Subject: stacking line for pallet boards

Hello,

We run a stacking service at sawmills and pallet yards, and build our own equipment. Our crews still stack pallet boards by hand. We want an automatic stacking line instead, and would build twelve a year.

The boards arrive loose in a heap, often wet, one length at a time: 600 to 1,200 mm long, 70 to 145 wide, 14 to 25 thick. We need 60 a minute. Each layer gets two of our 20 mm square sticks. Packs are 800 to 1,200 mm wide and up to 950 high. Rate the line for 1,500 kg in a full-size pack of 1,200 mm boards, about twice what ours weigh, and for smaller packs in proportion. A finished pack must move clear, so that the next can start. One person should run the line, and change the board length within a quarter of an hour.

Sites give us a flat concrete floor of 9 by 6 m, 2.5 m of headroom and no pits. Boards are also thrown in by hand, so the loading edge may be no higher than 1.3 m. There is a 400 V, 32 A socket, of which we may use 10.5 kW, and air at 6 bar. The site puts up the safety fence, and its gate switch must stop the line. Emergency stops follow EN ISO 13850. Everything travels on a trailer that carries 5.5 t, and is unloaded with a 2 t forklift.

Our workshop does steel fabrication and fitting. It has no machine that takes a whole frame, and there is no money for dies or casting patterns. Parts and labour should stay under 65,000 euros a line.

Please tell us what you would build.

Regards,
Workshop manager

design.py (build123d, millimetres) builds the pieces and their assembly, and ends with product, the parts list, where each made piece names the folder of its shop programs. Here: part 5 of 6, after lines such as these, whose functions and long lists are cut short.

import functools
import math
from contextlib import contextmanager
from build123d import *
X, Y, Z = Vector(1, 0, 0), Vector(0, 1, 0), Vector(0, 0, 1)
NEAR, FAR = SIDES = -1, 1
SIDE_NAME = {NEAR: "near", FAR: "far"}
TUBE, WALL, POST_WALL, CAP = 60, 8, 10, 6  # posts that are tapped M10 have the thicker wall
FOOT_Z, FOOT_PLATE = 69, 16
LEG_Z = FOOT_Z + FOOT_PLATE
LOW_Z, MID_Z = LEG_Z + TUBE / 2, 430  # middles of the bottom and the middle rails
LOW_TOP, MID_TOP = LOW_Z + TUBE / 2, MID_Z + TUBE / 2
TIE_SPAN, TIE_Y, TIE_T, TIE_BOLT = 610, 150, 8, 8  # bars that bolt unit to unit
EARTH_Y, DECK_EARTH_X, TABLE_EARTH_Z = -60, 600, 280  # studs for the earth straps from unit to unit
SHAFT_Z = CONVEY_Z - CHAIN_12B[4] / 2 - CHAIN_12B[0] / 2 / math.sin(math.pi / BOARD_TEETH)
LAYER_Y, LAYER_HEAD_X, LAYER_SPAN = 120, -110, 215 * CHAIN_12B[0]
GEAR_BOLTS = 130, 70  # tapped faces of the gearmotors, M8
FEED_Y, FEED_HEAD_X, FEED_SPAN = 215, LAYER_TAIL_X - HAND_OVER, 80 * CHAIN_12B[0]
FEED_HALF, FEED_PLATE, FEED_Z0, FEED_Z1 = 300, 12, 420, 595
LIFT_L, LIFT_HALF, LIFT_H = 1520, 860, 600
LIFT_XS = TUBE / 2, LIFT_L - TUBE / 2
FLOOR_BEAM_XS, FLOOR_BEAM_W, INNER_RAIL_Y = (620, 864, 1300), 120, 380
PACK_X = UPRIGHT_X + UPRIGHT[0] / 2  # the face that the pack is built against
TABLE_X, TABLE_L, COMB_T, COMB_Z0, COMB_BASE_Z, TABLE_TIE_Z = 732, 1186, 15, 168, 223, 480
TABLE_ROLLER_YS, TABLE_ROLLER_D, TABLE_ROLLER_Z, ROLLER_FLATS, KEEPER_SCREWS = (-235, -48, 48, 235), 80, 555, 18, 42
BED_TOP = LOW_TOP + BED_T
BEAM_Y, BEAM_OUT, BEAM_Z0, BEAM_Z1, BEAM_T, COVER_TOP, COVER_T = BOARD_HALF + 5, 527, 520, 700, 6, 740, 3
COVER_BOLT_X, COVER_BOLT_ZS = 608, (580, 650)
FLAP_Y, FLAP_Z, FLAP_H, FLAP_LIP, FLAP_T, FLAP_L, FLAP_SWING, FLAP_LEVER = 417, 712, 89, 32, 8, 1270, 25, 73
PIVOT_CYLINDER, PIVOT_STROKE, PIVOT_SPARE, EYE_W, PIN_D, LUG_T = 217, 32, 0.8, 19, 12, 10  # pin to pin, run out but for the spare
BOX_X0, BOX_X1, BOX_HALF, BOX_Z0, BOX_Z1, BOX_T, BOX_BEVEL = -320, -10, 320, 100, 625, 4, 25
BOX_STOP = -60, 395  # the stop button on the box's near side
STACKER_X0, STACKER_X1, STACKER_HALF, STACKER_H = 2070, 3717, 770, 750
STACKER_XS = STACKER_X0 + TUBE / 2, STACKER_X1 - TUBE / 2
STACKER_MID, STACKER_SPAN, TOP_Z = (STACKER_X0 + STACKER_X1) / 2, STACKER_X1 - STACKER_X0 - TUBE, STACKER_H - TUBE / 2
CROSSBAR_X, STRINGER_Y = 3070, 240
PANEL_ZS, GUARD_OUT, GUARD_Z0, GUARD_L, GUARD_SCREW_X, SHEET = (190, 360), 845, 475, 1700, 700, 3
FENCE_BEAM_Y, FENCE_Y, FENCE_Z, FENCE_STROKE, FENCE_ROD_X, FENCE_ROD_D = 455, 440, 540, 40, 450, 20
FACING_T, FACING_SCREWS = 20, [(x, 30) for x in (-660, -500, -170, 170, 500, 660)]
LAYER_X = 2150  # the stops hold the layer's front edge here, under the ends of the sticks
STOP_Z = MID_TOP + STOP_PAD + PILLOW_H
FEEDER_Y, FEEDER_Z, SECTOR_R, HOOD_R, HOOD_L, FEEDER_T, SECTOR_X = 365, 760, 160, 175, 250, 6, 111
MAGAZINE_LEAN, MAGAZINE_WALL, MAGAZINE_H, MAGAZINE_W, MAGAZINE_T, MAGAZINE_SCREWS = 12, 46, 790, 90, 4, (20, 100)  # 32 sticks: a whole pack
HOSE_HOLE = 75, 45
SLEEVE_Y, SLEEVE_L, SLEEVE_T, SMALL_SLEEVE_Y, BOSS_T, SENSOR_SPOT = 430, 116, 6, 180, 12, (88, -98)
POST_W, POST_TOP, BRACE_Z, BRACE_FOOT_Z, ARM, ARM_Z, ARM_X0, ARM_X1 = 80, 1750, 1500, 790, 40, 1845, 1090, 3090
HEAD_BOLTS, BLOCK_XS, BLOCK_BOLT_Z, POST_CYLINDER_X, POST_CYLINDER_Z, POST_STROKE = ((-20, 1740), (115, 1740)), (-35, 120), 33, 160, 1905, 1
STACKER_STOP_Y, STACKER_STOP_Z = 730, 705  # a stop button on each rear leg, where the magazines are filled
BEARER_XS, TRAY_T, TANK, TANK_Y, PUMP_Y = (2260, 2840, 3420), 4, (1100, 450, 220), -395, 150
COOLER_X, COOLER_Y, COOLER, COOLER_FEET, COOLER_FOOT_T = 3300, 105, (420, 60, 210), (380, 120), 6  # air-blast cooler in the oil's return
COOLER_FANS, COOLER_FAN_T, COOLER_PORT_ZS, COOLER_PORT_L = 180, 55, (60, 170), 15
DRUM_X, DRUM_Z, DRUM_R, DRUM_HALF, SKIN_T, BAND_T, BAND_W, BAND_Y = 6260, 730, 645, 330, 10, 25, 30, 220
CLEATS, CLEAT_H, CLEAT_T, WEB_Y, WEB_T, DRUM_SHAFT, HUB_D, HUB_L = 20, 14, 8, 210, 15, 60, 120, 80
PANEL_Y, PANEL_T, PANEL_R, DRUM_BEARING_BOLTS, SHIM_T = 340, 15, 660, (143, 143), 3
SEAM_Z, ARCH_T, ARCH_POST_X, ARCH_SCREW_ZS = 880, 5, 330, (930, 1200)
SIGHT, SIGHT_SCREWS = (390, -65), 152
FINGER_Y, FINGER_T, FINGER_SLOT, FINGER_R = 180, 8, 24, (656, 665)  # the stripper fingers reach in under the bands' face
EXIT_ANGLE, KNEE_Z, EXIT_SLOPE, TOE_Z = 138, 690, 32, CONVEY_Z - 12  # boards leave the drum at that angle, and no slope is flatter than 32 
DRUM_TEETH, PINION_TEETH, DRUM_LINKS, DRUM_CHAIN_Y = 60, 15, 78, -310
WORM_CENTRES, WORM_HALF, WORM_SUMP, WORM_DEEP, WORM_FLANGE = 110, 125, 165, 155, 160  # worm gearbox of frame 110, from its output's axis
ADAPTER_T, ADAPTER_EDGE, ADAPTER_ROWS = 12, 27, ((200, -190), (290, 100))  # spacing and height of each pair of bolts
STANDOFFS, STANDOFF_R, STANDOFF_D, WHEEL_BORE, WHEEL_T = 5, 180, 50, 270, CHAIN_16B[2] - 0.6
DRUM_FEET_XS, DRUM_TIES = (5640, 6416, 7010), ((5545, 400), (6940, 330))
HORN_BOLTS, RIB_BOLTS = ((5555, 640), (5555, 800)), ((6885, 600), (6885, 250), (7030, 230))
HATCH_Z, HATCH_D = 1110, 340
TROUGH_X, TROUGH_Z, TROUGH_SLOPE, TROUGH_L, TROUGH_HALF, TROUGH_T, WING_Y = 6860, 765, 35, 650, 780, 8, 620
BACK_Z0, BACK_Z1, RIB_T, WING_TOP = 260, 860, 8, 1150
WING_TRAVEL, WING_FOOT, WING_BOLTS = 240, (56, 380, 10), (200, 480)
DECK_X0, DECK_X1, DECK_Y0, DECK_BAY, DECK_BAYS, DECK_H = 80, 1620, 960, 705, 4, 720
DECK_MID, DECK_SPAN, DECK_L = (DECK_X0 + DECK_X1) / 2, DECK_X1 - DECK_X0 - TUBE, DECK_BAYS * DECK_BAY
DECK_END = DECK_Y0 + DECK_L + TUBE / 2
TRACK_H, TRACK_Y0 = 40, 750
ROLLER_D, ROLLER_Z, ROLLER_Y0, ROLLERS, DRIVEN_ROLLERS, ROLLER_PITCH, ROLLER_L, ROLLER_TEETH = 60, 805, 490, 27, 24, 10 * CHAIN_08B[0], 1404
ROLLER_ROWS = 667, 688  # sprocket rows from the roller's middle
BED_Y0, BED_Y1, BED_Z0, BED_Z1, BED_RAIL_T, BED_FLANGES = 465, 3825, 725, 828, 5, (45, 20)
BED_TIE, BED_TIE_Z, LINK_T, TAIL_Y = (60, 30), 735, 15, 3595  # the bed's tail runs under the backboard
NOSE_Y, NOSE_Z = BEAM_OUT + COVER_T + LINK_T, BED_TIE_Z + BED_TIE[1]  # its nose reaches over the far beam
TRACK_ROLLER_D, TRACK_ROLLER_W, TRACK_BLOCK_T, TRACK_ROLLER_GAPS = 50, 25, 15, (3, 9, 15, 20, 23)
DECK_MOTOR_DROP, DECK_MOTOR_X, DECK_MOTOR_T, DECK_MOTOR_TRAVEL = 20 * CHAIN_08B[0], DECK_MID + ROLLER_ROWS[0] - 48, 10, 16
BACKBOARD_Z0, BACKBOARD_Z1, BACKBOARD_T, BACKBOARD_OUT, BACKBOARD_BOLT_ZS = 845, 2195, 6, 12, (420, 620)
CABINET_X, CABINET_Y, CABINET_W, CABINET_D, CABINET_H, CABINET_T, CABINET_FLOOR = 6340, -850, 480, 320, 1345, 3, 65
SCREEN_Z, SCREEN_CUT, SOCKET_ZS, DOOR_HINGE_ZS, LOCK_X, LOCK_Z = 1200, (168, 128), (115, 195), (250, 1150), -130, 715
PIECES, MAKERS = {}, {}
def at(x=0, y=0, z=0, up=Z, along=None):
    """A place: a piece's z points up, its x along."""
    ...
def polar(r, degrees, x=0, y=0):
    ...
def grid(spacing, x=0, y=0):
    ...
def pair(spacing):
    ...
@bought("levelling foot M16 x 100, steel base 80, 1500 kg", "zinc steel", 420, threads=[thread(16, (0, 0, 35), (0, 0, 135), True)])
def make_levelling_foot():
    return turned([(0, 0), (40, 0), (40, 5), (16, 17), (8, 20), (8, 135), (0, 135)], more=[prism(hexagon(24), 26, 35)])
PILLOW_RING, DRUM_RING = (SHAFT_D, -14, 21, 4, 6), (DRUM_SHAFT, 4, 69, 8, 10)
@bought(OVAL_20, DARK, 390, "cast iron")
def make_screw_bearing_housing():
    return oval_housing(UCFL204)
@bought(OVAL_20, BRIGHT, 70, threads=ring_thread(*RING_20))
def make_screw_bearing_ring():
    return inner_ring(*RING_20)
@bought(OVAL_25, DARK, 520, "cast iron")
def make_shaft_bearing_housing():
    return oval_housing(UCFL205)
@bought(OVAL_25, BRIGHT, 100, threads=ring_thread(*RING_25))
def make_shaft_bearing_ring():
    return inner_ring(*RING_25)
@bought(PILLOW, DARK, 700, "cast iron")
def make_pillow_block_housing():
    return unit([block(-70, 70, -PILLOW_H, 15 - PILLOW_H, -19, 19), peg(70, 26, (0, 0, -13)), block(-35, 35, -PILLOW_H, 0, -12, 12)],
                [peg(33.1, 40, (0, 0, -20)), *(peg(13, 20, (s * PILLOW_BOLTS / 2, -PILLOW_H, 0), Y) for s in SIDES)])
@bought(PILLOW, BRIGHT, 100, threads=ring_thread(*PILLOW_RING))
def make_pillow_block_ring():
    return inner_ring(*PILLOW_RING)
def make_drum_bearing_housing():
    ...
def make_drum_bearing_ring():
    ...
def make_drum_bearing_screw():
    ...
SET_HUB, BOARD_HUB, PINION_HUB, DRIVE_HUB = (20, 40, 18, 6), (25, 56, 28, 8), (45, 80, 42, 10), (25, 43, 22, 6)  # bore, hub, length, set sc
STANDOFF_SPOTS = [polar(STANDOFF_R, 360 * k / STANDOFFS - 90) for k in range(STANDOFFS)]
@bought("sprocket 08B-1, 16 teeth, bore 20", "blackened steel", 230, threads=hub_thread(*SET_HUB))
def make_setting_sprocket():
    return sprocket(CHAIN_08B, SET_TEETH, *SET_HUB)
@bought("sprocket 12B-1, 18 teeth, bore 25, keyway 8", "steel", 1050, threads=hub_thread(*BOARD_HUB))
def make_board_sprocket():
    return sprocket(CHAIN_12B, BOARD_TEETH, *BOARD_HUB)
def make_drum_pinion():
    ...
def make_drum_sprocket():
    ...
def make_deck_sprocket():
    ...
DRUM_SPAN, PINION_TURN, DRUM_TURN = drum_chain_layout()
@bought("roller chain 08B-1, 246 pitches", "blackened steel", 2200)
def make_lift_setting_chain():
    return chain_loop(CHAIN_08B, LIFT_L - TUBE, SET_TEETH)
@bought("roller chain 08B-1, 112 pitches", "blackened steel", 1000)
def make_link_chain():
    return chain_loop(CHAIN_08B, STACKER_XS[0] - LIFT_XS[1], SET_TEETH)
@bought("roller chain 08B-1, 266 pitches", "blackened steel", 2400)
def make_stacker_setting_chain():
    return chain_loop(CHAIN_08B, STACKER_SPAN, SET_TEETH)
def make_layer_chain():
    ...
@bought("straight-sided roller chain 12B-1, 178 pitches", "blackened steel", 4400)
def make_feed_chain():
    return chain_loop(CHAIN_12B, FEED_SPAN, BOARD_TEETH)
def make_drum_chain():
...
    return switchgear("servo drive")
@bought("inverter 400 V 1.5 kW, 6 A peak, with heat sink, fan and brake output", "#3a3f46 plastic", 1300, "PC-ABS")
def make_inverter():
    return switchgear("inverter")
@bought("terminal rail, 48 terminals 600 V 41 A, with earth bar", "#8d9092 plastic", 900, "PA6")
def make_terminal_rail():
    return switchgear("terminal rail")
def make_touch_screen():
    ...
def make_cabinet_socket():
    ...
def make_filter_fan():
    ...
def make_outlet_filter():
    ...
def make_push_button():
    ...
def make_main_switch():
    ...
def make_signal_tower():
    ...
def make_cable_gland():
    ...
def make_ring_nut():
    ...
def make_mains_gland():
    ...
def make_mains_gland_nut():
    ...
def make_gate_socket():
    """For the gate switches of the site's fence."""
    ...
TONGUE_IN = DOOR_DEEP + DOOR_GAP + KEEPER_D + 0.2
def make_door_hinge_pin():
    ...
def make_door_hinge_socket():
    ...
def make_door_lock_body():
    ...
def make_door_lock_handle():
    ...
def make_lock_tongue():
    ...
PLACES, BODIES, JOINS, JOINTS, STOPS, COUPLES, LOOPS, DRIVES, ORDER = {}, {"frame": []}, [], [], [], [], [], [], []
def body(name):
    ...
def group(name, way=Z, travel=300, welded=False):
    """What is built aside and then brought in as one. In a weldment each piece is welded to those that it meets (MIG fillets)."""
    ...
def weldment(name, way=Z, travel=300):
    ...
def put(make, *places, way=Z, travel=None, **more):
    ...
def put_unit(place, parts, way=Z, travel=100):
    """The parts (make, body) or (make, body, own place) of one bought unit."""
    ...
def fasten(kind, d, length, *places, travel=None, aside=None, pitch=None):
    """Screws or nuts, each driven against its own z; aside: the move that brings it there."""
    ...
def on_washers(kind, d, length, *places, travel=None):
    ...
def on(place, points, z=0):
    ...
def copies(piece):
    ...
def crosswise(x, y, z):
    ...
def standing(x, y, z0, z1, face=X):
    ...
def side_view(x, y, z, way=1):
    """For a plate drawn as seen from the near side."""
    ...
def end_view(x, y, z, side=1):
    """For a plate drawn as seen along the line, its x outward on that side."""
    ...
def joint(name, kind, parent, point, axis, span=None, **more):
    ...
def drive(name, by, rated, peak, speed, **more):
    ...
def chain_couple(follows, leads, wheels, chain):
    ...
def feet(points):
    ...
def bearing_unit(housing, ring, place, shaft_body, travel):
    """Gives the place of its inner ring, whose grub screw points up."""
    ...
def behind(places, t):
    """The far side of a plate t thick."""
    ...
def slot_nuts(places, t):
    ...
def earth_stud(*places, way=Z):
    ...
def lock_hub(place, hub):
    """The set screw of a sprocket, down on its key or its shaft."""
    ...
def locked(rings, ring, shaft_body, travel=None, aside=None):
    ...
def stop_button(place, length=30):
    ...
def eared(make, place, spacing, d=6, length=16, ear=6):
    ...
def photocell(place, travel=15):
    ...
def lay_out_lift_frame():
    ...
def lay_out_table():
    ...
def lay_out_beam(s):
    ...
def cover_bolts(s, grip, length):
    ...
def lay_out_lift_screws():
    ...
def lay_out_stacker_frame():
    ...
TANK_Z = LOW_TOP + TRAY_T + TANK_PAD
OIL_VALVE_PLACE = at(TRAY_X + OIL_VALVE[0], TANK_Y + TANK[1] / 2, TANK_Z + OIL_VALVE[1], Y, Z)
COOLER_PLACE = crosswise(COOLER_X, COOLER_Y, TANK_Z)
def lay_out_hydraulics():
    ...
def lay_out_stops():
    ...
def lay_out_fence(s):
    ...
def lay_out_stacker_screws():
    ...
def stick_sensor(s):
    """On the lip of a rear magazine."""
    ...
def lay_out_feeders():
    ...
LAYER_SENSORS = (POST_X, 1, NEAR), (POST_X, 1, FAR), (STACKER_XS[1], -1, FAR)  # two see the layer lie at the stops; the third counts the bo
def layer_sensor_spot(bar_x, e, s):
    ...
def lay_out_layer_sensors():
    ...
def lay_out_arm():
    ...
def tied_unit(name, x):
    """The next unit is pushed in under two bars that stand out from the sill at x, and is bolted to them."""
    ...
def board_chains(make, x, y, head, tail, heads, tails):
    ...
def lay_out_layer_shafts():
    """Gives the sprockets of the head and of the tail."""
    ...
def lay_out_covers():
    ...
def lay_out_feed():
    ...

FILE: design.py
def lay_out_drum():
    outer, pinion_x = PANEL_Y + PANEL_T, DRUM_X - DRUM_SPAN
    axis = side_view(DRUM_X, 0, DRUM_Z) * Rot(0, 0, DRUM_TURN)
    hubs = [axis * at(0, 0, s * WEB_Y, Z * s, X * s) for s in SIDES]
    far, wheel_seat = side_view(DRUM_X, outer, DRUM_Z), axis * Pos(0, 0, -DRUM_CHAIN_Y - WHEEL_T / 2)
    apron = side_view(APRON[0][0], 0, APRON[0][1]) * Rot(0, 0, APRON_SLOPE)
    supports = [(x, s * DRUM_FOOT_Y) for x in DRUM_FEET_XS[::2] for s in SIDES] + [(DRUM_FEET_XS[1], s * (outer + TUBE / 2)) for s in SIDES]
    with tied_unit("drum unit", FEED_LEG_XS[1]):
        with weldment("drum stand"):
            put(make_near_drum_panel, side_view(DRUM_X, PANEL_T / 2 - outer, DRUM_Z))
            put(make_drum_sill, *(crosswise(x, 0, LOW_Z) for x in DRUM_FEET_XS[::2]), way=Y)
            put(make_drum_tie, *(crosswise(x, 0, z) for x, z in DRUM_TIES), way=Y)
            put(make_exit_apron, at(APRON[0][0], 0, APRON[0][1], Z, -Y), way=Y)
            put(make_far_drum_panel, side_view(DRUM_X, outer - PANEL_T / 2, DRUM_Z), way=Y)
            put(make_finger_lug, *(apron * Pos(0, 0, -s * (FINGER_Y + (FINGER_T + LUG_T) / 2)) for s in SIDES), way=Plane(apron).y_dir)
            put(make_arch_post, *(side_view(DRUM_X + s * ARCH_POST_X, -PANEL_Y - (PANEL_T - ARCH_T) / 2, SEAM_Z) for s in SIDES))
            for x, y in supports[4:]:
                put(make_drum_leg, standing(x, y, LEG_Z, LEG_Z + 90), way=Y * math.copysign(1, y))
                put(make_tube_cap, at(x, y, LEG_Z + 90 + CAP / 2))
            put(make_foot_plate, *(at(x, y, FOOT_Z + FOOT_PLATE / 2) for x, y in supports), way=-Z)
            earth_stud(at(DRUM_FEET_XS[0], EARTH_Y, LOW_TOP))
        feet(supports)
        with group("drum on its shaft", Z, 1450):
            with body("drum"):
                with weldment("drum"):
                    put(make_drum_skin, axis * Pos(0, 0, DRUM_HALF / 2))
                    put(make_drum_web, axis * Pos(0, 0, WEB_Y), way=-Y, travel=220)
                    put(make_drum_hub, hubs[1], way=-Y)
                    put(make_drum_standoff, *on(wheel_seat, STANDOFF_SPOTS), way=-Y)
                    put(make_drum_skin, axis * Pos(0, 0, -DRUM_HALF / 2) * Rot(0, 0, 180), way=Y)
                    put(make_drum_web, axis * Pos(0, 0, -WEB_Y), way=Y, travel=220)
                    put(make_drum_hub, hubs[0], way=Y)
                    for s in SIDES:
                        put(make_drum_band, axis * Pos(0, 0, -s * BAND_Y), way=Y * s, travel=160)
                    for k in range(CLEATS):
                        place = axis * Rot(0, 0, 360 * k / CLEATS) * at(0, DRUM_R, 0, X, -Z)
                        put(make_cleat, place, way=Plane(place).y_dir, travel=50)
                with group("drum shaft", -Y, 700):
                    put(make_drum_shaft, axis)
                    put(make_drum_key, *(axis * Pos(0, 0, z) for z in (-WEB_Y, WEB_Y)), way=Plane(axis).y_dir)
                fasten("Set screw", 12, 25, *(hub * at(0, DRUM_SHAFT / 2 + 4 + 25, 24, Y) for hub in hubs))
                wheel = put(make_drum_sprocket, wheel_seat * Pos(0, 0, WHEEL_T / 2), way=-Y, travel=160)
                fasten("Bolt", 16, 40, *on(wheel_seat, STANDOFF_SPOTS, WHEEL_T))
            rings = []
            for s in SIDES:
                flange = at(DRUM_X, s * (PANEL_Y - SHIM_T), DRUM_Z, -Y * s)
                with group("drum bearing", Y * s, 80):
                    rings.append(bearing_unit(make_drum_bearing_housing, make_drum_bearing_ring, flange, "drum", 80))
                    put(make_drum_bearing_plate, flange * Pos(0, 0, 30), way=-Y * s, travel=60)
        for s, ring in zip(SIDES, rings):
            put(make_bearing_shim, side_view(DRUM_X, s * (PANEL_Y - SHIM_T / 2), DRUM_Z))
            put(make_drum_bearing_screw, *on(at(DRUM_X, s * outer, DRUM_Z, Y * s), grid(DRUM_BEARING_BOLTS)), way=Y * s)
            locked([ring], DRUM_RING, "drum", HATCH_Z - DRUM_Z - 40, Y * s * 200)  # through the arch and the hatch
        face = side_view(pinion_x, -outer - ADAPTER_T, DRUM_Z)
        with group("drum drive", -Y, 150):
            motor = put_unit(face, [(make_drum_gearmotor, "frame"), (make_drum_gearmotor_output, "drum pinion", face * Rot(0, 0, PINION_TURN))])
            put(make_gearmotor_adapter, face * Pos(0, 0, -ADAPTER_T / 2), way=Y, travel=140)
            fasten("Bolt", 10, 25, *behind(on(face, WORM_BOLTS), ADAPTER_T))
            with body("drum pinion"):
                hub = side_view(pinion_x, DRUM_CHAIN_Y, DRUM_Z) * Rot(0, 0, PINION_TURN)
                pinion = put(make_drum_pinion, hub, way=Y, travel=70)
                lock_hub(hub, PINION_HUB)
        on_washers("Bolt", 12, 30, *on(face, ADAPTER_BOLTS))
        chain_couple("drum pinion", "drum", [pinion, wheel], put(make_drum_chain, side_view(pinion_x, DRUM_CHAIN_Y, DRUM_Z), way="threaded"))
        near = side_view(DRUM_X, -outer, DRUM_Z)
        put(make_arch_cover, near * Pos(0, 0, -ARCH_T / 2), way=-Y)
        fasten("Sunk screw", 6, 16, *on(near, ARCH_SCREWS))
        put(make_sight_cover, near * Pos(*SIGHT, SHEET / 2), way=-Y)
        fasten("Cap screw", 6, 12, *on(near * Pos(*SIGHT, 0), pair(SIGHT_SCREWS), SHEET))
        hatch = far * Pos(0, HATCH_Z - DRUM_Z, -SHEET / 2)
        put(make_drum_hatch, hatch, way=Y)
        fasten("Cap screw", 6, 12, *(place * Rot(180, 0, 0) for place in on(hatch, HATCH_SCREWS, -SHEET / 2)))
        eared(make_junction_box, far * Pos(*PANEL_JUNCTION, 0) * Rot(180, 0, 0), JUNCTION_BOLTS)
        with weldment("near horn", -Y, 50):
            put(make_exit_horn, side_view(DRUM_X, -outer - 4, DRUM_Z))
            put(make_horn_bracket, crosswise(HORN_BRACKET[0], -outer - 8 - HORN_BRACKET_L / 2, HORN_BRACKET[1]), way=-Y)
            put(make_pack_post_cap, side_view(HORN_BRACKET[0], -outer - 8 - HORN_BRACKET_L - SHEET / 2, HORN_BRACKET[1]), way=-Y)
        put(make_exit_horn, side_view(DRUM_X, outer + 4, DRUM_Z), way=Y)
        for s in SIDES:
            fasten("Bolt", 12, 20, *(at(x, s * (outer + 8), z, Y * s) for x, z in HORN_BOLTS))
            inside = s * (FINGER_Y - FINGER_T / 2)
            with group("finger", Plane(apron).y_dir, 100):
                put(make_stripper_finger, side_view(DRUM_X, s * FINGER_Y, DRUM_Z))
                put(make_slide_pad, side_view(KNEE_X, inside - s * FACING_T / 2, KNEE_Z) * Rot(0, 0, EXIT_ANGLE - 90), way=-Y * s)
                on_washers("Cap screw", 6, 30, *(at(x, inside - s * FACING_T, z, -Y * s) for x, z in on_slope((KNEE_X, KNEE_Z), EXIT_ANGLE - 90, PAD_SCREWS)))
            fasten("Bolt", 10, 20, *(at(x, inside, z, -Y * s) for x, z in on_slope(APRON[0], APRON_SLOPE, FINGER_BOLTS)), travel=50, aside=Plane(apron).y_dir * 500)
        lay_out_trough()
    joint("drum", "hinge", "frame", axis.position, -Y)
    joint("drum pinion", "hinge", "frame", (pinion_x, DRUM_CHAIN_Y, DRUM_Z), -Y)
    drive("drum", motor, 1250, 2200, 42, brake=True)


def lay_out_trough():
    floor = at(TROUGH_X, 0, TROUGH_Z, Z, -Y) * Rot(TROUGH_SLOPE, 0, 0)
    with weldment("trough", X, 450):
        put(make_trough_floor, floor)
        for s in SIDES:
            put(make_trough_rib, side_view(TROUGH_X, s * (RIB_Y - RIB_T / 2), TROUGH_Z), way=-Z)
            put(make_trough_back, end_view(TROUGH_X - TROUGH_T / 2, s * RIB_Y, TROUGH_Z, s), way=-X)
            put(make_trough_stay, side_view(TROUGH_X, s * (TROUGH_HALF - RIB_T), TROUGH_Z), way=Y * s)
            post_x = TROUGH_X - TROUGH_T - TUBE / 2
            put(make_trough_post, standing(post_x, s * 460, BACK_Z0, TROUGH_POST_TOP), way=-X)
            put(make_trough_post_cap, at(post_x, s * 460, TROUGH_POST_TOP + CAP / 2))
            put(make_trough_stiffener, *(crosswise(TROUGH_X - TROUGH_T - ARM / 2, s * (TROUGH_HALF + 490) / 2, z) for z in (BACK_Z1 - 20, BACK_Z1 - 170)), way=-X)
    fasten("Bolt", 12, 25, *(at(x, s * RIB_Y, z, Y * s) for x, z in RIB_BOLTS for s in SIDES))
    for s, make in zip(SIDES, (make_near_trough_wing, make_far_trough_wing)):
        with weldment("wing", Z, 450):
            put(make, side_view(TROUGH_X, s * WING_Y, TROUGH_Z))
            put(make_wing_foot, floor * Pos(-s * WING_BOLT_Y, 0, WING_FOOT[2] / 2), way=Y * s)
        bolts = on(floor, [(-s * WING_BOLT_Y, up) for up in WING_BOLTS], WING_FOOT[2])
        fasten("Bolt", 12, 40, *bolts)
        slot_nuts(bolts, WING_FOOT[2] + TROUGH_T)
        put(make_wing_liner, side_view(TROUGH_X, s * (WING_Y - (TROUGH_T + LINER_T) / 2), TROUGH_Z), way=-Y * s)
        fasten("Cap screw", 8, 25, *(at(TROUGH_X + x, s * (WING_Y + TROUGH_T / 2), TROUGH_Z + z, Y * s) for x, z in LINER_SCREWS))
    stop_button(side_view(TROUGH_X + WING_STOP[0], WING_Y + TROUGH_T / 2, TROUGH_Z + WING_STOP[1], -1))
    photocell(at(TROUGH_X + WING_SENSOR[0], WING_Y + TROUGH_T / 2, TROUGH_Z + WING_SENSOR[1], Y))


def deck_roller(y, name):
    place = end_view(DECK_MID, y, ROLLER_Z)
    shell = put_unit(place, [(make_deck_roller_axle, "far beam"), (make_deck_roller, name)], Z, 80)[1]
    fasten("Cap screw", 10, 20, *(at(DECK_MID + e * (ROLLER_L / 2 + BED_RAIL_T), y, ROLLER_Z, X * e) for e in SIDES))
    joint(name, "hinge", "far beam", place.position, -X)
    return shell

def lay_out_deck():
    xs, ys = [DECK_MID + e * DECK_SPAN / 2 for e in SIDES], [DECK_Y0 + k * DECK_BAY for k in range(DECK_BAYS + 1)]
    corners, middle = [(x, y) for x in xs for y in (ys[0], ys[-1])], DECK_Y0 + DECK_L / 2
    switch = end_view(DECK_X1 + 4, DECK_END - 170, DECK_H)
    with weldment("deck frame", Y, 400):
        put(make_deck_bottom_rail, crosswise(xs[0], middle, LOW_Z))
        put(make_deck_cross_rail, *(at(DECK_MID, y, LOW_Z) for y in ys[1:-1]))
        put(make_deck_bottom_rail, crosswise(xs[1], middle, LOW_Z))
        put(make_deck_leg, *(standing(x, ys[0], LEG_Z, DECK_LEG_TOP) for x in xs))
        put(make_deck_end_leg, *(standing(x, ys[-1], LEG_Z, DECK_LEG_TOP, Y) for x in xs))
        put(make_foot_plate, *(at(x, y, FOOT_Z + FOOT_PLATE / 2) for x, y in corners), way=-Z)
        put(make_deck_sill, at(DECK_MID, ys[0], LOW_Z), way=-Z)
        put(make_deck_cross_rail, at(DECK_MID, ys[-1], LOW_Z), way=-Z)
        put(make_deck_post, *(standing(x, y, LOW_TOP, DECK_LEG_TOP) for x in xs for y in ys[1:-1]))
        put(make_deck_top_rail, *(crosswise(x, middle, DECK_H - TUBE / 2) for x in xs))
        put(make_deck_cross_rail, *(at(DECK_MID, y, DECK_H - TUBE / 2) for y in ys))
        put(make_deck_track, *(crosswise(x, TRACK_Y0 + TRACK_L / 2, DECK_H + TRACK_H / 2) for x in xs))
        put(make_deck_corner_plate, end_view(DECK_X0 - 4, DECK_END - 47, DECK_H + 15), way=-X)
        put(make_deck_switch_plate, switch, way=X)
        earth_stud(at(DECK_EARTH_X, DECK_Y0, LOW_TOP))
    feet(corners)
    places = [crosswise(x, DECK_Y0 - DECK_TIE_SPAN / 2, LOW_TOP + TIE_T / 2) for x in DECK_TIE_XS]
    put(make_deck_tie_bar, *places)
    for place in places:
        fasten("Bolt", TIE_BOLT, 16, *on(place, pair(DECK_TIE_SPAN), TIE_T / 2))
    stop_button(switch * Pos(0, 0, 4))
    photocell(switch * Pos(0, DECK_SENSOR_Z, 4))


def lay_out_backboard():
    xs, y = [DECK_MID + e * (DECK_SPAN / 2 + BACKBOARD_OUT) for e in SIDES], DECK_END + TUBE / 2
    with weldment("backboard", Y, 100):
        put(make_backboard_post, standing(xs[0], y, BACKBOARD_POST_Z0, BACKBOARD_POST_Z1, Y))
        put(make_backboard_rail, *(at(DECK_MID, y, z) for z in (BACKBOARD_Z0 + 35, (BACKBOARD_Z0 + BACKBOARD_Z1) / 2, BACKBOARD_Z1 - 45)), way=Y)
        put(make_backboard_post, standing(xs[1], y, BACKBOARD_POST_Z0, BACKBOARD_POST_Z1, -Y), way=X)
        put(make_tube_cap, *(at(x, y, BACKBOARD_POST_Z1 + CAP / 2) for x in xs))
        put(make_backboard, side_view(DECK_MID, DECK_END - BACKBOARD_T / 2, (BACKBOARD_Z0 + BACKBOARD_Z1) / 2), way=-Y)
    fasten("Bolt", 10, 70, *(at(DECK_MID + e * DECK_SPAN / 2, DECK_END + TUBE, z, Y) for e in SIDES for z in BACKBOARD_BOLT_ZS))


def lay_out_roller_bed():
    """It runs on track rollers, guided by its rails between the tracks. The last three of its rollers run free."""
    left, right = DECK_MID - ROLLER_L / 2, DECK_MID + ROLLER_L / 2
    face, front = (end_view(DECK_MOTOR_X + e * DECK_MOTOR_T / 2, MOTOR_Y, MOTOR_Z, e) for e in SIDES)
    blocks = [end_view(DECK_MID + e * (ROLLER_L / 2 + BED_RAIL_T + TRACK_BLOCK_T / 2), y, TRACK_ROLLER_Z, e) for e in SIDES for y in TRACK_ROLLER_YS]
    with body("far beam"):
        put(make_beam_cover, at(LIFT_L / 2, BEAM_OUT, BEAM_Z0), way=Y)
        with group("roller bed", Z, 500):
            with weldment("bed frame"):
                put(make_left_bed_rail, crosswise(left, BED_MID, BED_Z0))
                put(make_bed_tie, *(at(DECK_MID, y, BED_TIE_Z + BED_TIE[1] / 2) for y in BED_TIE_YS))
                put(make_right_bed_rail, at(right, BED_MID, BED_Z0, Z, -Y), way=X)
                for place in blocks:
                    put(make_track_block, place, way=Plane(place).z_dir)
                put(make_bed_link, *(side_view(LIFT_L / 2 + e * COVER_BOLT_X, NOSE_Y - LINK_T / 2, BED_Z0) for e in SIDES), way=-Z)
                put(make_deck_motor_plate, end_view(DECK_MOTOR_X, MOTOR_Y, MOTOR_Z), way=-Z)
            for k, place in enumerate(blocks):
                name, seat = f"track roller {k + 1}", place * Pos(0, 0, TRACK_BLOCK_T / 2)
                put_unit(seat, [(make_track_roller_stud, "far beam"), (make_track_roller, name)], Plane(seat).z_dir, 40)
                joint(name, "hinge", "far beam", seat.position, -X)
            motor = put_unit(face, [(make_deck_gearmotor, "far beam"), (make_deck_gearmotor_output, "outfeed")], -X, 90)
            on_washers("Cap screw", 8, 25, *on(front, grid(GEAR_BOLTS)))
            with body("outfeed"):
                hub = end_view(DECK_MID + ROLLER_ROWS[0], MOTOR_Y, MOTOR_Z, -1)
                wheel = put(make_deck_sprocket, hub, way=X, travel=40)
                lock_hub(hub, DRIVE_HUB)
            joint("outfeed", "hinge", "far beam", face.position, -X)
            drive("outfeed", motor, 190, 340, 420)
            shells = [deck_roller(y, f"roller {k + 1}") for k, y in enumerate(ROLLER_YS)]
            chain = put(make_deck_drive_chain, at(*hub.position, X, Z), way="threaded")
            chain_couple(f"roller {DRIVEN_ROLLERS}", "outfeed", [shells[DRIVEN_ROLLERS - 1], wheel], chain)
            chains = put(make_roller_chain, *(end_view(DECK_MID + ROLLER_ROWS[1 - k % 2], y, ROLLER_Z) for k, y in enumerate(ROLLER_YS[:DRIVEN_ROLLERS - 1])), way="threaded")
            for k in reversed(range(DRIVEN_ROLLERS - 1)):
                chain_couple(f"roller {k + 1}", f"roller {k + 2}", shells[k:k + 2], chains[k])
            x = front.position.X
            with weldment("drive guard", X, 80):
                put(make_drive_guard, standing(x, MOTOR_Y, *DRIVE_GUARD_ZS))
                put(make_drive_guard_floor, at(x, MOTOR_Y, DRIVE_GUARD_ZS[0] - DRIVE_GUARD_T / 2, Z, -Y), way=-Z)
            fasten("Cap screw", 6, 10, *on(front, DRIVE_GUARD_SCREWS, DRIVE_GUARD_T))
            lid = at(right, LID_MID, BED_Z1, Z, -Y)
            put(make_roller_chain_guard, lid)
            fasten("Cap screw", 5, 10, *on(lid, LID_SCREWS, SHEET))
        cover_bolts(FAR, COVER_T + LINK_T, 30)

def lay_out_cabinet():
    home, w = Pos(CABINET_X, CABINET_Y, 0), CABINET_W / 2

    def ring_nut(place, t, nut=make_ring_nut):
        put(nut, place * Pos(0, 0, -t) * Rot(180, 0, 0), way=-Plane(place).z_dir, travel=40)

    def through_hole(make, place, nut=make_ring_nut):
        put(make, place, way=Plane(place).z_dir, travel=50)
        ring_nut(place, CABINET_T, nut)

    def flanged(make, place, screws, t):
        put(make, place, way=Plane(place).z_dir, travel=55)
        fasten("Cap screw", 4, 20 if t > 8 else 16, *on(place, screws, t))
        fasten("Nut", 4, 0, *behind(on(place, screws), CABINET_T))
    hinges = [home * Pos(w + 7, -BODY_D - DOOR_GAP / 2, z) for z in DOOR_HINGE_ZS]
    lock = home * at(LOCK_X, -CABINET_D, LOCK_Z, -Y, Z)
    with group("cabinet", -Y, 400):
        with weldment("cabinet body"):
            put(make_cabinet_shell, home * at(0, 0, (CABINET_H - CABINET_T) / 2, -Y, Z))
            put(make_cabinet_floor, home * Pos(0, 0, CABINET_FLOOR + CABINET_T / 2), way=-Y)
            earth_stud(home * Pos(CABINET_EARTH[0], GLAND_YS[0], CABINET_FLOOR + CABINET_T))
            put(make_mounting_bar, *(home * side_view(0, (MOUNT_Y - CABINET_T) / 2, z) for z in MOUNT_SCREW_ZS), way=-Y, travel=320)
            put(make_lock_keeper, home * at(KEEPER_W / 2 + CABINET_T - w, -BODY_D, LOCK_Z, X, -Z), way=-Y)
            put(make_door_hinge_pin, *hinges, way=X)
            put(make_cabinet_anchor_lug, *(home * Pos(s * ANCHOR_X, 0, 4) for s in SIDES), way=Y)
            earth_stud(home * at(CABINET_EARTH[0], 0, CABINET_EARTH[1], Y), way=Y)
            put(make_cabinet_roof, home * Pos(0, 0, CABINET_H - CABINET_T / 2))
        for z in SOCKET_ZS:
            flanged(make_cabinet_socket, home * end_view(-w, SOCKET_Y, z, -1), SOCKET_SCREWS, 6)
            flanged(make_cabinet_socket, home * side_view(BACK_SOCKET_X, 0, z, -1), SOCKET_SCREWS, 6)
        through_hole(make_mains_gland, home * side_view(MAINS_X, 0, INLET_Z, -1), make_mains_gland_nut)
        through_hole(make_gate_socket, home * side_view(GATE_X, 0, INLET_Z, -1))
        with group("switchgear", -Y, 320):
            put(make_mounting_plate, home * side_view(0, MOUNT_Y - MOUNT_T / 2, MOUNT_Z0))
            for name, x, z in GEAR_PLACES:
                eared(MAKERS[name.capitalize()], home * side_view(x, MOUNT_Y - MOUNT_T, z), gear_screws(name), 4, 8, 4)
        fasten("Cap screw", 8, 16, *(home * at(s * (MOUNT_W / 2 - 20), MOUNT_Y - MOUNT_T, z, -Y) for s in SIDES for z in MOUNT_SCREW_ZS))
        flanged(make_touch_screen, home * end_view(w, SIDE_Y, SCREEN_Z), grid(SCREEN_SCREWS), 8)
        flanged(make_filter_fan, home * end_view(w, SIDE_Y, FAN_Z), grid(FAN_SCREWS), 10)
        flanged(make_outlet_filter, home * end_view(-w, SIDE_Y, OUTLET_Z, -1), grid(FAN_SCREWS), 10)
        for y, z in BUTTONS:
            through_hole(make_push_button, home * end_view(w, y, z))
        for x, y in GLANDS[1:]:
            through_hole(make_cable_gland, home * Pos(x, y, CABINET_FLOOR + CABINET_T))
        through_hole(make_main_switch, home * end_view(w, SIDE_Y, ISOLATOR_Z))
        through_hole(make_signal_tower, home * Pos(*TOWER, CABINET_H))
        stop = home * end_view(w, SIDE_Y, CABINET_STOP_Z)
        stop_button(stop, 35)
        fasten("Nut", 4, 0, *behind(on(stop, STOP_SCREWS), CABINET_T))
        with body("door"), group("door", [Z * 90, -Y * 100]):
            with weldment("door leaf"):
                put(make_cabinet_door, home * at(0, -CABINET_D, (DOOR_Z0 + DOOR_Z1) / 2, Y, Z))
                put(make_door_cap, *(home * Pos(0, DOOR_T - CABINET_D, z) for z in (DOOR_Z0 + DOOR_T / 2, DOOR_Z1 - DOOR_T / 2)), way=Y)
                rim = home * side_view(0, DOOR_DEEP - CABINET_D, DOOR_Z0 + DOOR_H / 2, -1)
                frame = put(make_door_frame, rim * Pos(0, 0, -DOOR_T / 2), way=Y)
                put(make_door_hinge_socket, *hinges, way=X)
                earth_stud(home * at(CABINET_EARTH[0], DOOR_T - CABINET_D, CABINET_EARTH[1], Y), way=Y)
            JOINS.append([put(make_door_seal, rim, way=Y), frame, "glue"])
            catch = put_unit(lock, [(make_door_lock_body, "door"), (make_door_lock_handle, "door lock")], -Y, 50)
            ring_nut(lock, DOOR_T)
            with body("door lock"):
                put(make_lock_tongue, lock * at(0, 0, -TONGUE_IN - TONGUE_T / 2, Z, Y), way=Y)
                fasten("Bolt", 6, 16, lock * at(0, 0, -TONGUE_IN - TONGUE_T, -Z))
    joint("door", "hinge", "frame", hinges[0].position, Z, (0, 110), holds_by="hand", after={"door lock": 90})
    joint("door lock", "hinge", "door", lock.position, -Y, (0, 90), holds_by=catch)


def lay_out_machine():
    lay_out_lift_frame()
    lay_out_table()
    for s in SIDES:
        lay_out_beam(s)
    lay_out_lift_screws()
    with tied_unit("stacker", LIFT_XS[1]):
        lay_out_stacker_frame()
        lay_out_hydraulics()
        lay_out_stops()
        for s in SIDES:
            lay_out_fence(s)
        lay_out_stacker_screws()
        lay_out_arm()
    layer_sprockets = lay_out_layer_shafts()
    lay_out_feeders()
    lay_out_layer_sensors()
    lay_out_feed()
    board_chains(make_layer_chain, LAYER_HEAD_X, LAYER_Y, "layer transfer", "layer tail", *layer_sprockets)  # round the feed's head shaft
    lay_out_covers()
    lay_out_drum()
    lay_out_deck()
    lay_out_roller_bed()
    lay_out_backboard()
    lay_out_cabinet()


# ---------------------------------------------------------------- Cables and hoses

CABLES = []
POWER, SIGNAL, LEAD_D, WIRE, AIR, OIL, OIL_RETURN = 11, 8, 19, 4, 6, 18, 24  # diameters; the mains lead is H07RN-F 5G6
COIL_Y, COIL_Z, COIL_TURNS, PLUG = -570, 225, 15, (-98, -660, 315)


def cable(d, *points, finish="black rubber", bend=4):
    """Points (x, y, z) lie on the frame, (x, y, z, body) on that body. Corners are rounded to bend times the diameter, or to a radius given after the body."""
    spots, through = [Vector(*p[:3]) for p in points], []
    legs = [b - a for a, b in zip(spots, spots[1:])]
    for k, (point, spot) in enumerate(zip(points, spots)):
        before, after = legs[max(k - 1, 0)], legs[min(k, len(legs) - 1)]
        room = min(before.length * (0.5 if k > 1 else 0.9), after.length * (0.5 if k < len(legs) - 1 else 0.9))
        cut = min((point[4] if point[4:] else bend * d) * math.tan(math.radians(before.get_angle(after)) / 2), room)
        for leg, s in ((before, -1), (after, 1)):
            place = spot + leg.normalized() * (s * cut)
            if not through or (place - Vector(*through[-1][1])).length > 1:
                through.append([point[3] if point[3:] else "frame", [round(v, 1) for v in place], [round(v, 3) for v in leg.normalized()]])
    CABLES.append({"d": d, "finish": finish, "through": through})


def air_hose(*points):
    """A twin hose with the leads of the cylinder's reed switches tied to it, drawn as one line."""
    cable(AIR, *points, finish="#2f62c8 plastic")


def in_cabinet(*points):
    return [(CABINET_X + x, CABINET_Y + y, z) for x, y, z in points]


GEAR_Y, TERMINAL_Z, LOOM_X = MOUNT_Y - MOUNT_T - 20, GEAR["terminal rail"][1], 196


def trunk(k, d, x, *points):
    """From the terminals through gland k, along its lane on the floor under the line as far as x, and on through points."""
    (gland_x, gland_y), lane, z, turn_x = GLANDS[k], 16 * k - 110, d / 2 + 0.5, DRUM_X - 20 + 7 * k
    start = [*in_cabinet((gland_x, GEAR_Y, TERMINAL_Z - 25), (gland_x, GEAR_Y, 270), (gland_x, gland_y, 160), (gland_x, gland_y, z), (gland_x, 70, z)), (turn_x, -640, z)]
    if k == 0:
        turn_x = CABINET_X + MAINS_X
        start = in_cabinet(*((MAINS_X, y, high) for y, high in ((GEAR_Y, TERMINAL_Z - 25), (GEAR_Y, 265), (-240, 275), (-240, INLET_Z), (150, INLET_Z), (330, z))))
    cable(d, *start, (turn_x, lane, z), (x, lane, z), *((*p, z) if len(p) == 2 else p for p in points), bend=3.5)


def socket(x, k):
    """Down into socket k of the junction box on the beam at x."""
    u, y = x + 12 - 24 * (k // 4), JUNCTION_Y + 28 * (k % 4) - 42
    return [(u, y, LOW_TOP + 110), (u, y, LOW_TOP + 42)]


def slack_loop(s, z):
    """Along a top rail of the stacker and back, so that the rear crossbar can be set."""
    y = s * (STACKER_HALF - 15)
    return [(STACKER_X0 - 20, y, z), (CROSSBAR_X + 260, y, z), (CROSSBAR_X + 260, y - s * 65, z), (CROSSBAR_X + 100, y - s * 65, z, "rear crossbar")]


def lay_out_power_cables():
    square, lead_y, lead_z, x = ((-1, -1), (1, -1), (1, 1), (-1, 1)), TUBE - LIFT_HALF + LEAD_D / 2 + 2, LOW_TOP + LEAD_D / 2 + 2, FLOOR_BEAM_XS[2]
    spare = [(x + u * 95, lead_y + 100 + v * 95, lead_z + 5 * k + 25 * (v > 0)) for k, (u, v) in enumerate(square[::-1] * 2)][1:]
    coil = [(-16 - 17 * (k % 4), COIL_Y + u * (215 - 27 * (k % 5)) + v * 9 * (k % 3 - 1), COIL_Z + v * (165 - 21 * (k % 6)) - 12 * (k % 3), "frame", 200) for k in range(COIL_TURNS) for u, v in square]
    trunk(0, LEAD_D, x + 110, (x + 110, -450), (x + 110, -500, lead_z + 25), *((*p, "frame", 200) for p in spare), (x - 250, lead_y, lead_z), (TUBE + 40, lead_y, lead_z), (-16, lead_y + 20, COIL_Z),
          *coil, (PLUG[0], COIL_Y + 60, PLUG[2]), (PLUG[0], PLUG[1] - 50, PLUG[2], "mains plug"))
    for angle in (20, 110, 215):  # the ties of the coil
        loop = [(x, *polar(r, angle, COIL_Y, COIL_Z)) for x, r in ((-40, 215), (-84, 215), (-84, 55), (-3, 55), (-3, 215), (-38, 215))]
        cable(3, *loop, finish="white plastic", bend=8)
    with body("mains plug"):
        put(make_mains_plug, at(*PLUG, -Y), way=-X)
    joint("mains plug", "ball", "frame", PLUG, Y, (-10, 10), slack=True)
    x, y, z = DRUM_X - DRUM_SPAN + WORM_FLANGE, -PANEL_Y - PANEL_T - ADAPTER_T - WORM_DEEP / 2, DRUM_Z - WORM_CENTRES
    for k, d, u in ((1, POWER, x + 100), (2, SIGNAL, x + 115)):
        trunk(k, d, u, (u, -PANEL_Y - 25), (u, -PANEL_Y - 25, z - 240), (u, y, z - 180), (u, y, z - 114))
    x, y = FEED_HEAD_X + 200, FEED_HALF + 167
    trunk(3, POWER, x, (x, y), (x, y, SHAFT_Z - 95))
    x, y = PUMP_X - 40, TRAY_Y + TRAY_L / 2 + 40
    trunk(4, POWER, x, (x, y), (x, y, LOW_TOP + TRAY_T + PUMP_PAD + 200), (x, PUMP_Y + 45, LOW_TOP + TRAY_T + PUMP_PAD + 200))
    for k, d, x, z in ((5, POWER, -275, SHAFT_Z - 280), (6, SIGNAL, -250, SHAFT_Z - 340)):
        trunk(k, d, 40, (-20, 100), (-150, 150, 130), (x, HEAD_FACE + 68, 140), (x, HEAD_FACE + 68, z), (LAYER_HEAD_X - 95, HEAD_FACE + 68, z))
    end, x = TABLE_X + TABLE_L / 2 + COMB_T, LIFT_L - 130
    ys, z = TABLE_ROLLER_YS, TABLE_ROLLER_Z
    trunk(7, SIGNAL, x + 30, (x + 30, 2, 120), (x + 30, 170, 230), (x, ys[2], 300, "lift"), (x, ys[2], z, "lift"), (end, ys[2], z, "lift"))
    for a, b in zip(ys, ys[1:]):  # from motor to motor, under the chains
        cable(AIR, *((*p, "lift") for p in ((end, a + 7, z), (end + 25, a + 7, z), (end + 25, a + 7, 205), (end + 25, b - 7, 205), (end + 25, b - 7, z), (end, b - 7, z))))
    x, y, z = DECK_MOTOR_X - 235, MOTOR_Y, MOTOR_Z - 116
    trunk(8, POWER, x, (x, y - 330), (x - 260, y - 100, 60), (x, y, z - 150, "far beam"), (x, y, z, "far beam"))


def lay_out_signal_cables():
    lift_x, stacker_x, outer = FLOOR_BEAM_XS[2], BEARER_XS[0], PANEL_Y + PANEL_T
    for k, x in ((9, lift_x), (10, stacker_x)):
        trunk(k, SIGNAL, x + 110, (x + 110, JUNCTION_Y - 42), (x + 110, JUNCTION_Y - 42, LOW_TOP + 110), *socket(x, 0))
    box = [[(DRUM_X + PANEL_JUNCTION[0] + 28 * k - 42, outer + out, DRUM_Z + PANEL_JUNCTION[1] - 12) for out in (90, 42)] for k in range(4)]
    trunk(11, SIGNAL, DRUM_X - 70, (DRUM_X - 70, outer + 130), (box[0][0][0], outer + 130), (box[0][0][0], outer + 90, 150), *box[0])
    x, z, y = TROUGH_X + WING_SENSOR[0], TROUGH_Z + WING_SENSOR[1], TROUGH_HALF + 20
    cable(WIRE, (x, WING_Y + TROUGH_T / 2 + 54, z), (x, y, z), (TROUGH_X - 120, y, z), (TROUGH_X - 140, y - 120, 200), *box[3])  # hangs slack for the wing's travel
    x = FLOOR_BEAM_XS[0] - 40
    trunk(12, SIGNAL, x - 70, (x - 70, VALVE_Y), (x - 70, VALVE_Y, LOW_TOP + 15), (x, VALVE_Y, LOW_TOP + 15))
    for k, s in enumerate(SIDES):
        y = s * END_SENSOR_Y
        cable(WIRE, (PACK_X - 62, y, END_SENSOR_Z), (5, y, END_SENSOR_Z), (-15, y, 480), (-15, y, 3), (lift_x - 110, JUNCTION_Y + 28 * k - 42, 3), (lift_x - 110, JUNCTION_Y + 28 * k - 42, LOW_TOP + 110), *socket(lift_x, 4 + k))
    for k, (bar_x, e, s) in enumerate(LAYER_SENSORS):
        (x, y, z), front = layer_sensor_spot(bar_x, e, s), bar_x - e * (60 + 6 * k)
        loop = [(bar_x + u, s * 135 + v, 788 + w) for u, v, w in ((20, 0, -28), (10, -40, -28), (5, -28, 28), (0, 28, 28), (-5, 28, -28))] if k == 0 else [(bar_x, s * 150, 775)]
        cable(WIRE, (x, y, z + 54), (x, y, 810), *loop, (front, s * 150 + 80, 770), (front, 660, 770), (front, 660, LOW_TOP + 110), *socket(stacker_x, (6, 7, 3)[k]))
    for k, s in enumerate(SIDES):
        tail, x = stick_sensor(s), CROSSBAR_X + 10 * s
        carried = [(tail * Pos(0, 0, out)).position for out in (54, 80)] + [(x, s * 250, 900), (x, s * 250, 765), (x, 660 + 10 * k, 765)]
        cable(WIRE, *((*p, "rear crossbar") for p in carried), *slack_loop(FAR, 772 + 5 * k)[::-1], (STACKER_X0 - 20, 680, 772 + 5 * k), (STACKER_X0 - 20, 680, LOW_TOP + 110), *socket(stacker_x, 1 + k))
    x, y = DECK_X1 + 110, DECK_END - 170
    cable(WIRE, (DECK_X1 + 62, y, DECK_H + DECK_SENSOR_Z), (x, y, DECK_H + DECK_SENSOR_Z), (x, y, 3), (x, JUNCTION_Y + 42, 3), (x, JUNCTION_Y + 42, LOW_TOP + 110), *socket(lift_x, 3))
    cable(WIRE, (TABLE_X, 47.5, 300), (TABLE_X, 300, 300), (lift_x - 110, 300, 300), (lift_x - 110, JUNCTION_Y + 14, LOW_TOP + 110), *socket(lift_x, 6))
    x, y = LIFT_L / 2 + 31, LIFT_HALF - TUBE - 44
    cable(WIRE, (x, y, REGULATOR_Z), (lift_x - 110, y, REGULATOR_Z), *socket(lift_x, 7))
    x, y, z = (OIL_VALVE_PLACE * Pos(-45, 76, 28)).position
    cable(WIRE, (x, y, z), (x, y, z - 40), (x, JUNCTION_Y - 200, z - 40), (stacker_x - 12, JUNCTION_Y - 100, LOW_TOP + 110), *socket(stacker_x, 5))
    x, y, z = (COOLER_PLACE * Pos(COOLER_FANS / 2, -COOLER[1] / 2 - COOLER_FAN_T, COOLER[2] / 2)).position
    edge, low, (top, mouth) = TRAY_Y + TRAY_L / 2 + 20, LOW_TOP + 3, socket(stacker_x, 4)
    cable(WIRE, (x, y, z), (x + 80, y, z), (x + 80, edge, z), (x + 80, edge, low), (stacker_x - 50, edge, low), (stacker_x - 50, top[1], low), (stacker_x - 50, *top[1:]), top, mouth)
    # The stop circuit runs from button to button.
    x, y, back = TROUGH_X + WING_STOP[0] - 34, WING_Y + TROUGH_T / 2 + 12, TROUGH_X - 85
    trough = [[(back, TROUGH_HALF - 200, 4), (back, TROUGH_HALF - 200, z), (back, TROUGH_HALF + 8, z), (x - 150, TROUGH_HALF + 8, z), (x - 150, y, z), (x, y, z)] for z in (TROUGH_Z + WING_STOP[1] + 7 * s for s in SIDES)]
    deck = [[(DECK_X1 + 20, y, DECK_H - 34), (DECK_X1 + 20, y, 4), (DECK_X1 + 30, y - 200, 4), (DECK_X1 + 30, 130, 4)] for y in (DECK_END - 170 + 7 * s for s in SIDES)]
    trunk(13, SIGNAL, DRUM_X - 90, (DRUM_X - 90, TROUGH_HALF - 200), *trough[0])
    x, z = STACKER_X1 + 20, STACKER_STOP_Z - 34
    near, far = ([[(x, s * STACKER_STOP_Y + u, z), (x, s * STACKER_STOP_Y + u, 4), (x + 60 + 2 * u, s * 400, 4)] for u in (-7, 7)] for s in SIDES)
    cable(SIGNAL, *far[1], (x + 160, 130, 4), (back, 130, 4), *trough[1])
    cable(SIGNAL, *far[0], *near[1][::-1])
    cable(SIGNAL, *deck[0], (x + 30, 130, 4), *near[0][::-1])
    x, y = BOX_STOP[0] - 14, -BOX_HALF - 12
    cable(SIGNAL, (x, y, BOX_STOP[1] - 34), (x, y, 200), (220, y, 200), (220, -130, 4), (DECK_X1 + 30, -130, 4), *deck[1][2::-1])


def earth_strap(*points):
    cable(6, *points, finish="#9db82f plastic")


def lay_out_earth():
    """Each unit's frame is one weldment; straps join unit to unit, and the drum to the cabinet's earth stud."""
    (out, up), (x, z) = EARTH_LUG, CABINET_EARTH
    high = LOW_TOP + up
    for sill in LIFT_XS[1], STACKER_XS[1], FEED_LEG_XS[1]:
        earth_strap((sill + out, EARTH_Y, high), (sill + 60, EARTH_Y, high), (sill + TIE_SPAN / 2, EARTH_Y, high - 50), (sill + TIE_SPAN - 60, EARTH_Y, high), (sill + TIE_SPAN - out, EARTH_Y, high))
    earth_strap((DECK_EARTH_X, LIFT_HALF - TUBE / 2 + out, high), (DECK_EARTH_X, (LIFT_HALF + DECK_Y0) / 2 - 15, high + 20), (DECK_EARTH_X, DECK_Y0 - out, high))
    sill, comb = LIFT_XS[1], TABLE_X + TABLE_L / 2 + COMB_T + up
    earth_strap((sill, EARTH_Y - out, high), (sill, EARTH_Y - 35, high), (sill - 10, -140, 200), (sill - 60, -330, 220), (comb + 50, -330, TABLE_EARTH_Z),
                (comb + 40, -130, TABLE_EARTH_Z, "lift"), (comb, EARTH_Y - 35, TABLE_EARTH_Z, "lift"), (comb, EARTH_Y - out, TABLE_EARTH_Z, "lift"))
    sill = DRUM_FEET_XS[0]
    earth_strap(*in_cabinet((x - out, up, z), (x - 30, up, z), (x - 30, 40, 20), (x - 30, 160, 20)), (sill - 80, -560, 3), (sill - 80, -230, 3), (sill - 80, EARTH_Y - 40, high), (sill, EARTH_Y - 40, high), (sill, EARTH_Y - out, high))
    y, low = GLAND_YS[0], CABINET_FLOOR + CABINET_T + up
    earth_strap(*in_cabinet((x, y + out, low), (x, GEAR_Y, low), (x, GEAR_Y, z + 50), (145, GEAR_Y, 240), (145, GEAR_Y, TERMINAL_Z - 25)))
    door = in_cabinet((x, -250, z + 90), (x, DOOR_T + up - CABINET_D, z + 50), (x, DOOR_T + up - CABINET_D, z + out))
    earth_strap(*in_cabinet((x, y - out, low), (x, -170, low)), *((*p, "door") for p in door))


def lay_out_cabinet_wiring():
    """All the cores of a unit, line and load, are drawn as one loom to the terminals."""
    w, top = CABINET_W / 2, TERMINAL_Z + 25
    for k, (name, x, z) in enumerate(GEAR_PLACES):
        if name != "terminal rail":
            s, low = math.copysign(1, x), z - GEAR[name][3] / 2
            cable(WIRE, *in_cabinet((s * (140 - 6 * k), GEAR_Y, top), (s * (140 - 6 * k), GEAR_Y, top + 35), (s * LOOM_X, GEAR_Y, top + 35), (s * LOOM_X, GEAR_Y, low - 20), (x, GEAR_Y, low - 20), (x, GEAR_Y, low)), bend=3)
    right = [*((w - 40, y, z) for y, z in BUTTONS), (w - 40, SIDE_Y, ISOLATOR_Z), (w - CABINET_T, SIDE_Y, CABINET_STOP_Z), (w - 45, SIDE_Y, FAN_Z + 55.5), (w - 36, SIDE_Y, SCREEN_Z)]
    left = [(28 - w, SOCKET_Y, z) for z in SOCKET_ZS]
    for s, ends in ((1, right), (-1, left)):
        for x, y, z in ends:
            cable(WIRE, *in_cabinet((s * 130, GEAR_Y - 30, TERMINAL_Z), (s * 130, -100, TERMINAL_Z), (s * (LOOM_X - 11), y, TERMINAL_Z - 60), (s * (LOOM_X - 11), y, z), (x, y, z)), bend=3)
    cable(WIRE, *in_cabinet((20, GEAR_Y, TERMINAL_Z - 25), (20, GEAR_Y, 280), (20, -75, 230), (20, -75, INLET_Z), (GATE_X, -60, INLET_Z), (GATE_X, -40, INLET_Z)))
    for z in SOCKET_ZS:
        cable(WIRE, *in_cabinet((-145, GEAR_Y, TERMINAL_Z - 25), (-145, GEAR_Y, 280), (BACK_SOCKET_X, -70, 240), (BACK_SOCKET_X, -70, z), (BACK_SOCKET_X, -28, z)))
    cable(WIRE, *in_cabinet((-120, GEAR_Y - 30, TERMINAL_Z), (-120, -130, TERMINAL_Z), (-LOOM_X, -130, top + 35), (-LOOM_X, -130, 1275), (*TOWER, 1275), (*TOWER, CABINET_H - 40)))


def lay_out_hoses():
    valve_x, middle = FLOOR_BEAM_XS[0], LIFT_L / 2

    def valve(k, z=300):
        return [(valve_x + 18, VALVE_Y + 32 * k - 80, LOW_TOP + 86), (valve_x + 18, VALVE_Y + 32 * k - 80, z)]

    def to_stacker(k, z):
        return [*valve(k, z), (STACKER_X0 - 60, VALVE_Y + 32 * k - 80, z)]
    y, x = LIFT_HALF - TUBE - 44, valve_x + 110
    cable(10, (middle - 31, y, REGULATOR_Z), (valve_x + 60, y, REGULATOR_Z), (valve_x + 60, y - 100, 20 + LOW_TOP), (x + 10, y - 200, 6), (x + 10, VALVE_Y + 120, 6), (x + 10, VALVE_Y, LOW_TOP + 15), (valve_x + 40, VALVE_Y, LOW_TOP + 15), finish="#2f62c8 plastic")
    for s in SIDES:
        barrel, y, z = f"{SIDE_NAME[s]} flap barrel", s * (FLAP_Y + FLAP_LEVER + 17), FLAP_Z - PIVOT_CYLINDER + 22
        across = [(middle - 20, VALVE_Y + 80, 270), (middle - 20, -560, 4), (middle - 20, 560, 4), (middle - 20, 620, 220)] * (s == FAR)
        air_hose(*valve(5, 270), *across, (middle + 150, s * 640, 330), (middle, y, z - 90, barrel), (middle, y, z, barrel))
        beam, x, y = f"{SIDE_NAME[s]} fence beam", STACKER_MID + 32.5, s * (FENCE_BEAM_Y + 80)
        across = [(STACKER_X0 + 90, -690, 300), (STACKER_X0 + 90, 520, 300)] * (s == FAR)
        air_hose(*valve(0), (valve_x + 200, -690, 300), *across, (x + 120, 520 if across else -690, 300), (x + 330, s * 660, 420), (x + 80, y, FENCE_Z - 30, beam), (x + 50, y, FENCE_Z + 12, beam), (x, y, FENCE_Z + 12, beam))
        k = int(s == FAR)  # both ends of a stick are on one valve
        for n, (bar_x, e, owner) in enumerate(((POST_X, 1, "frame"), (CROSSBAR_X, -1, "rear crossbar"))):
            x, front, y, z = bar_x + e * (TUBE / 2 + SLEEVE_T + FEEDER_T + HOOD_L), STACKER_X0 - 45 - 8 * n, s * (FEEDER_Y + HOSE_HOLE[0]), FEEDER_Z + HOSE_HOLE[1]
            up = [(front - 20, s * 660, 320 + 10 * n)] * k + [(front, s * 690, 420), (front, s * 690, 764)]
            carried = [(x + e * 50, s * 690, 764), (x + e * 50, y, z), (x - e * 50, y, z), (x - e * 50, s * (FEEDER_Y + 27.5), FEEDER_Z + 16.5)]
            air_hose(*valve(1 + k, 320 + 10 * n), (STACKER_X0 - 150, VALVE_Y + 32 * k - 48, 320 + 10 * n), *up, *slack_loop(s, 764) * n, *((*p, owner) for p in carried))
    x, z = STOP_BAR_X - 110, STOP_Z + STOP_PIN[1]
    air_hose(*to_stacker(3, 350), (STACKER_X0 + 130, -130, 385), (x - 150, -130, 385), (x, -90, z, "stops barrel"), (x, -22.5, z, "stops barrel"))
    x, y = POST_X + POST_CYLINDER_X + 30, POST_W / 2 + 8
    air_hose(*valve(4, 340), (STACKER_X0 - 150, VALVE_Y + 48, 340), (STACKER_X0 - 20, -675, 420), (STACKER_X0 - 20, -675, 775), (STACKER_X0 - 20, 90, 775), (POST_X, y, 930),
             (POST_X, y, 1600), (POST_X + 40, 80, 1660), (x, 80, 1780), (x, 80, POST_CYLINDER_Z + 12), (x, 32.5, POST_CYLINDER_Z + 12))
    pump, wall, x = LOW_TOP + TRAY_T + PUMP_PAD, TANK_Y + TANK[1] / 2, TRAY_X + SUCTION[0]
    cable(42, (x, wall + 45, TANK_Z + SUCTION[1]), (x, wall + 100, TANK_Z + SUCTION[1]), (x, PUMP_Y - 100, pump + 90), (x, PUMP_Y - 45, pump + 90))  # drawn from the end of its tail
    port_x, port_y, port_z = (OIL_VALVE_PLACE * Pos(0, 0, 50)).position
    cable(OIL, (x, PUMP_Y, pump + 158), (x, PUMP_Y, pump + 220), (port_x + 20, PUMP_Y, pump + 220), (port_x + 20, port_y + 110, port_z + 30), (port_x + 20, port_y, port_z + 30), bend=3)
    for s in SIDES:
        y, z, high = -305 + 10 * s, BED_TOP + 95, port_z + 12 * s - 12
        cable(OIL, (port_x - 15, port_y, high), (port_x - 15, port_y + 80, high), (STACKER_X0 + 130, port_y + 80, high), (STACKER_X0 - 200, y, z), (TABLE_X + 170 + 10 * s, y, z), (TABLE_X + 170 + 10 * s, 12 * s, z), (TABLE_X + 90, 12 * s, z))
    inlet, outlet = ((COOLER_PLACE * Pos(-COOLER_FEET[0] / 2, COOLER[1] / 2 + COOLER_PORT_L, z)).position for z in COOLER_PORT_ZS)
    drain, elbow = Vector(port_x + 20, port_y, port_z - 25), Vector(TRAY_X, TANK_Y, TANK_Z) + TANK_RETURN
    cable(OIL_RETURN, *map(tuple, (drain, drain + Y * 110, (x, port_y + 110, port_z + 20), inlet - X * 120, inlet)))
    cable(OIL_RETURN, *map(tuple, (outlet, outlet - X * 80, elbow + X * 80, elbow)))


def lay_out():
    lay_out_machine()
    lay_out_power_cables()
    lay_out_signal_cables()
    lay_out_earth()
    lay_out_cabinet_wiring()
    lay_out_hoses()


FEEDERS = [f"{side} {end} feeder" for side in SIDE_NAME.values() for end in ("front", "rear")]
PACK_KG = 1500
STICK_SETTING = ARM_X0 - PACK_X + LAYER_X + TUBE / 2 + SLEEVE_T + FEEDER_T + MAGAZINE_T - CROSSBAR_X  # the crossbar's move at which the sticks span the pack, from the uprights to the post


def both(name, value):
    return {f"{side} {name}": value for side in SIDE_NAME.values()}


if __name__ == "__main__":
    lay_out()
    assembly = Compound(children=[
        *copies("Lift side rail"),  # Lift side rail
        *copies("Floor beam"),  # Floor beam
        *copies("Lift tie rail"),  # Lift tie rail
        *copies("Lift post"),  # Lift post
        *copies("Foot plate"),  # Foot plate
        *copies("Lift end rail"),  # Lift end rail
        *copies("Lift end sill"),  # Lift end sill
        *copies("Earth stud"),  # Earth stud
        *copies("Upright sill"),  # Upright sill
        *copies("Lift bed"),  # Lift bed
        *copies("Lift strut"),  # Lift strut
        *copies("Regulator plate"),  # Regulator plate
        *copies("Tube cap"),  # Tube cap
        *copies("Rail saddle"),  # Rail saddle
        *copies("Head plate"),  # Head plate
        *copies("Box lug"),  # Box lug
        *copies("Upright spacer"),  # Upright spacer
        *copies("Near upright"),  # Near upright
        *copies("Upright cap"),  # Upright cap
        *copies("Upright finger"),  # Upright finger
        *copies("Far upright"),  # Far upright
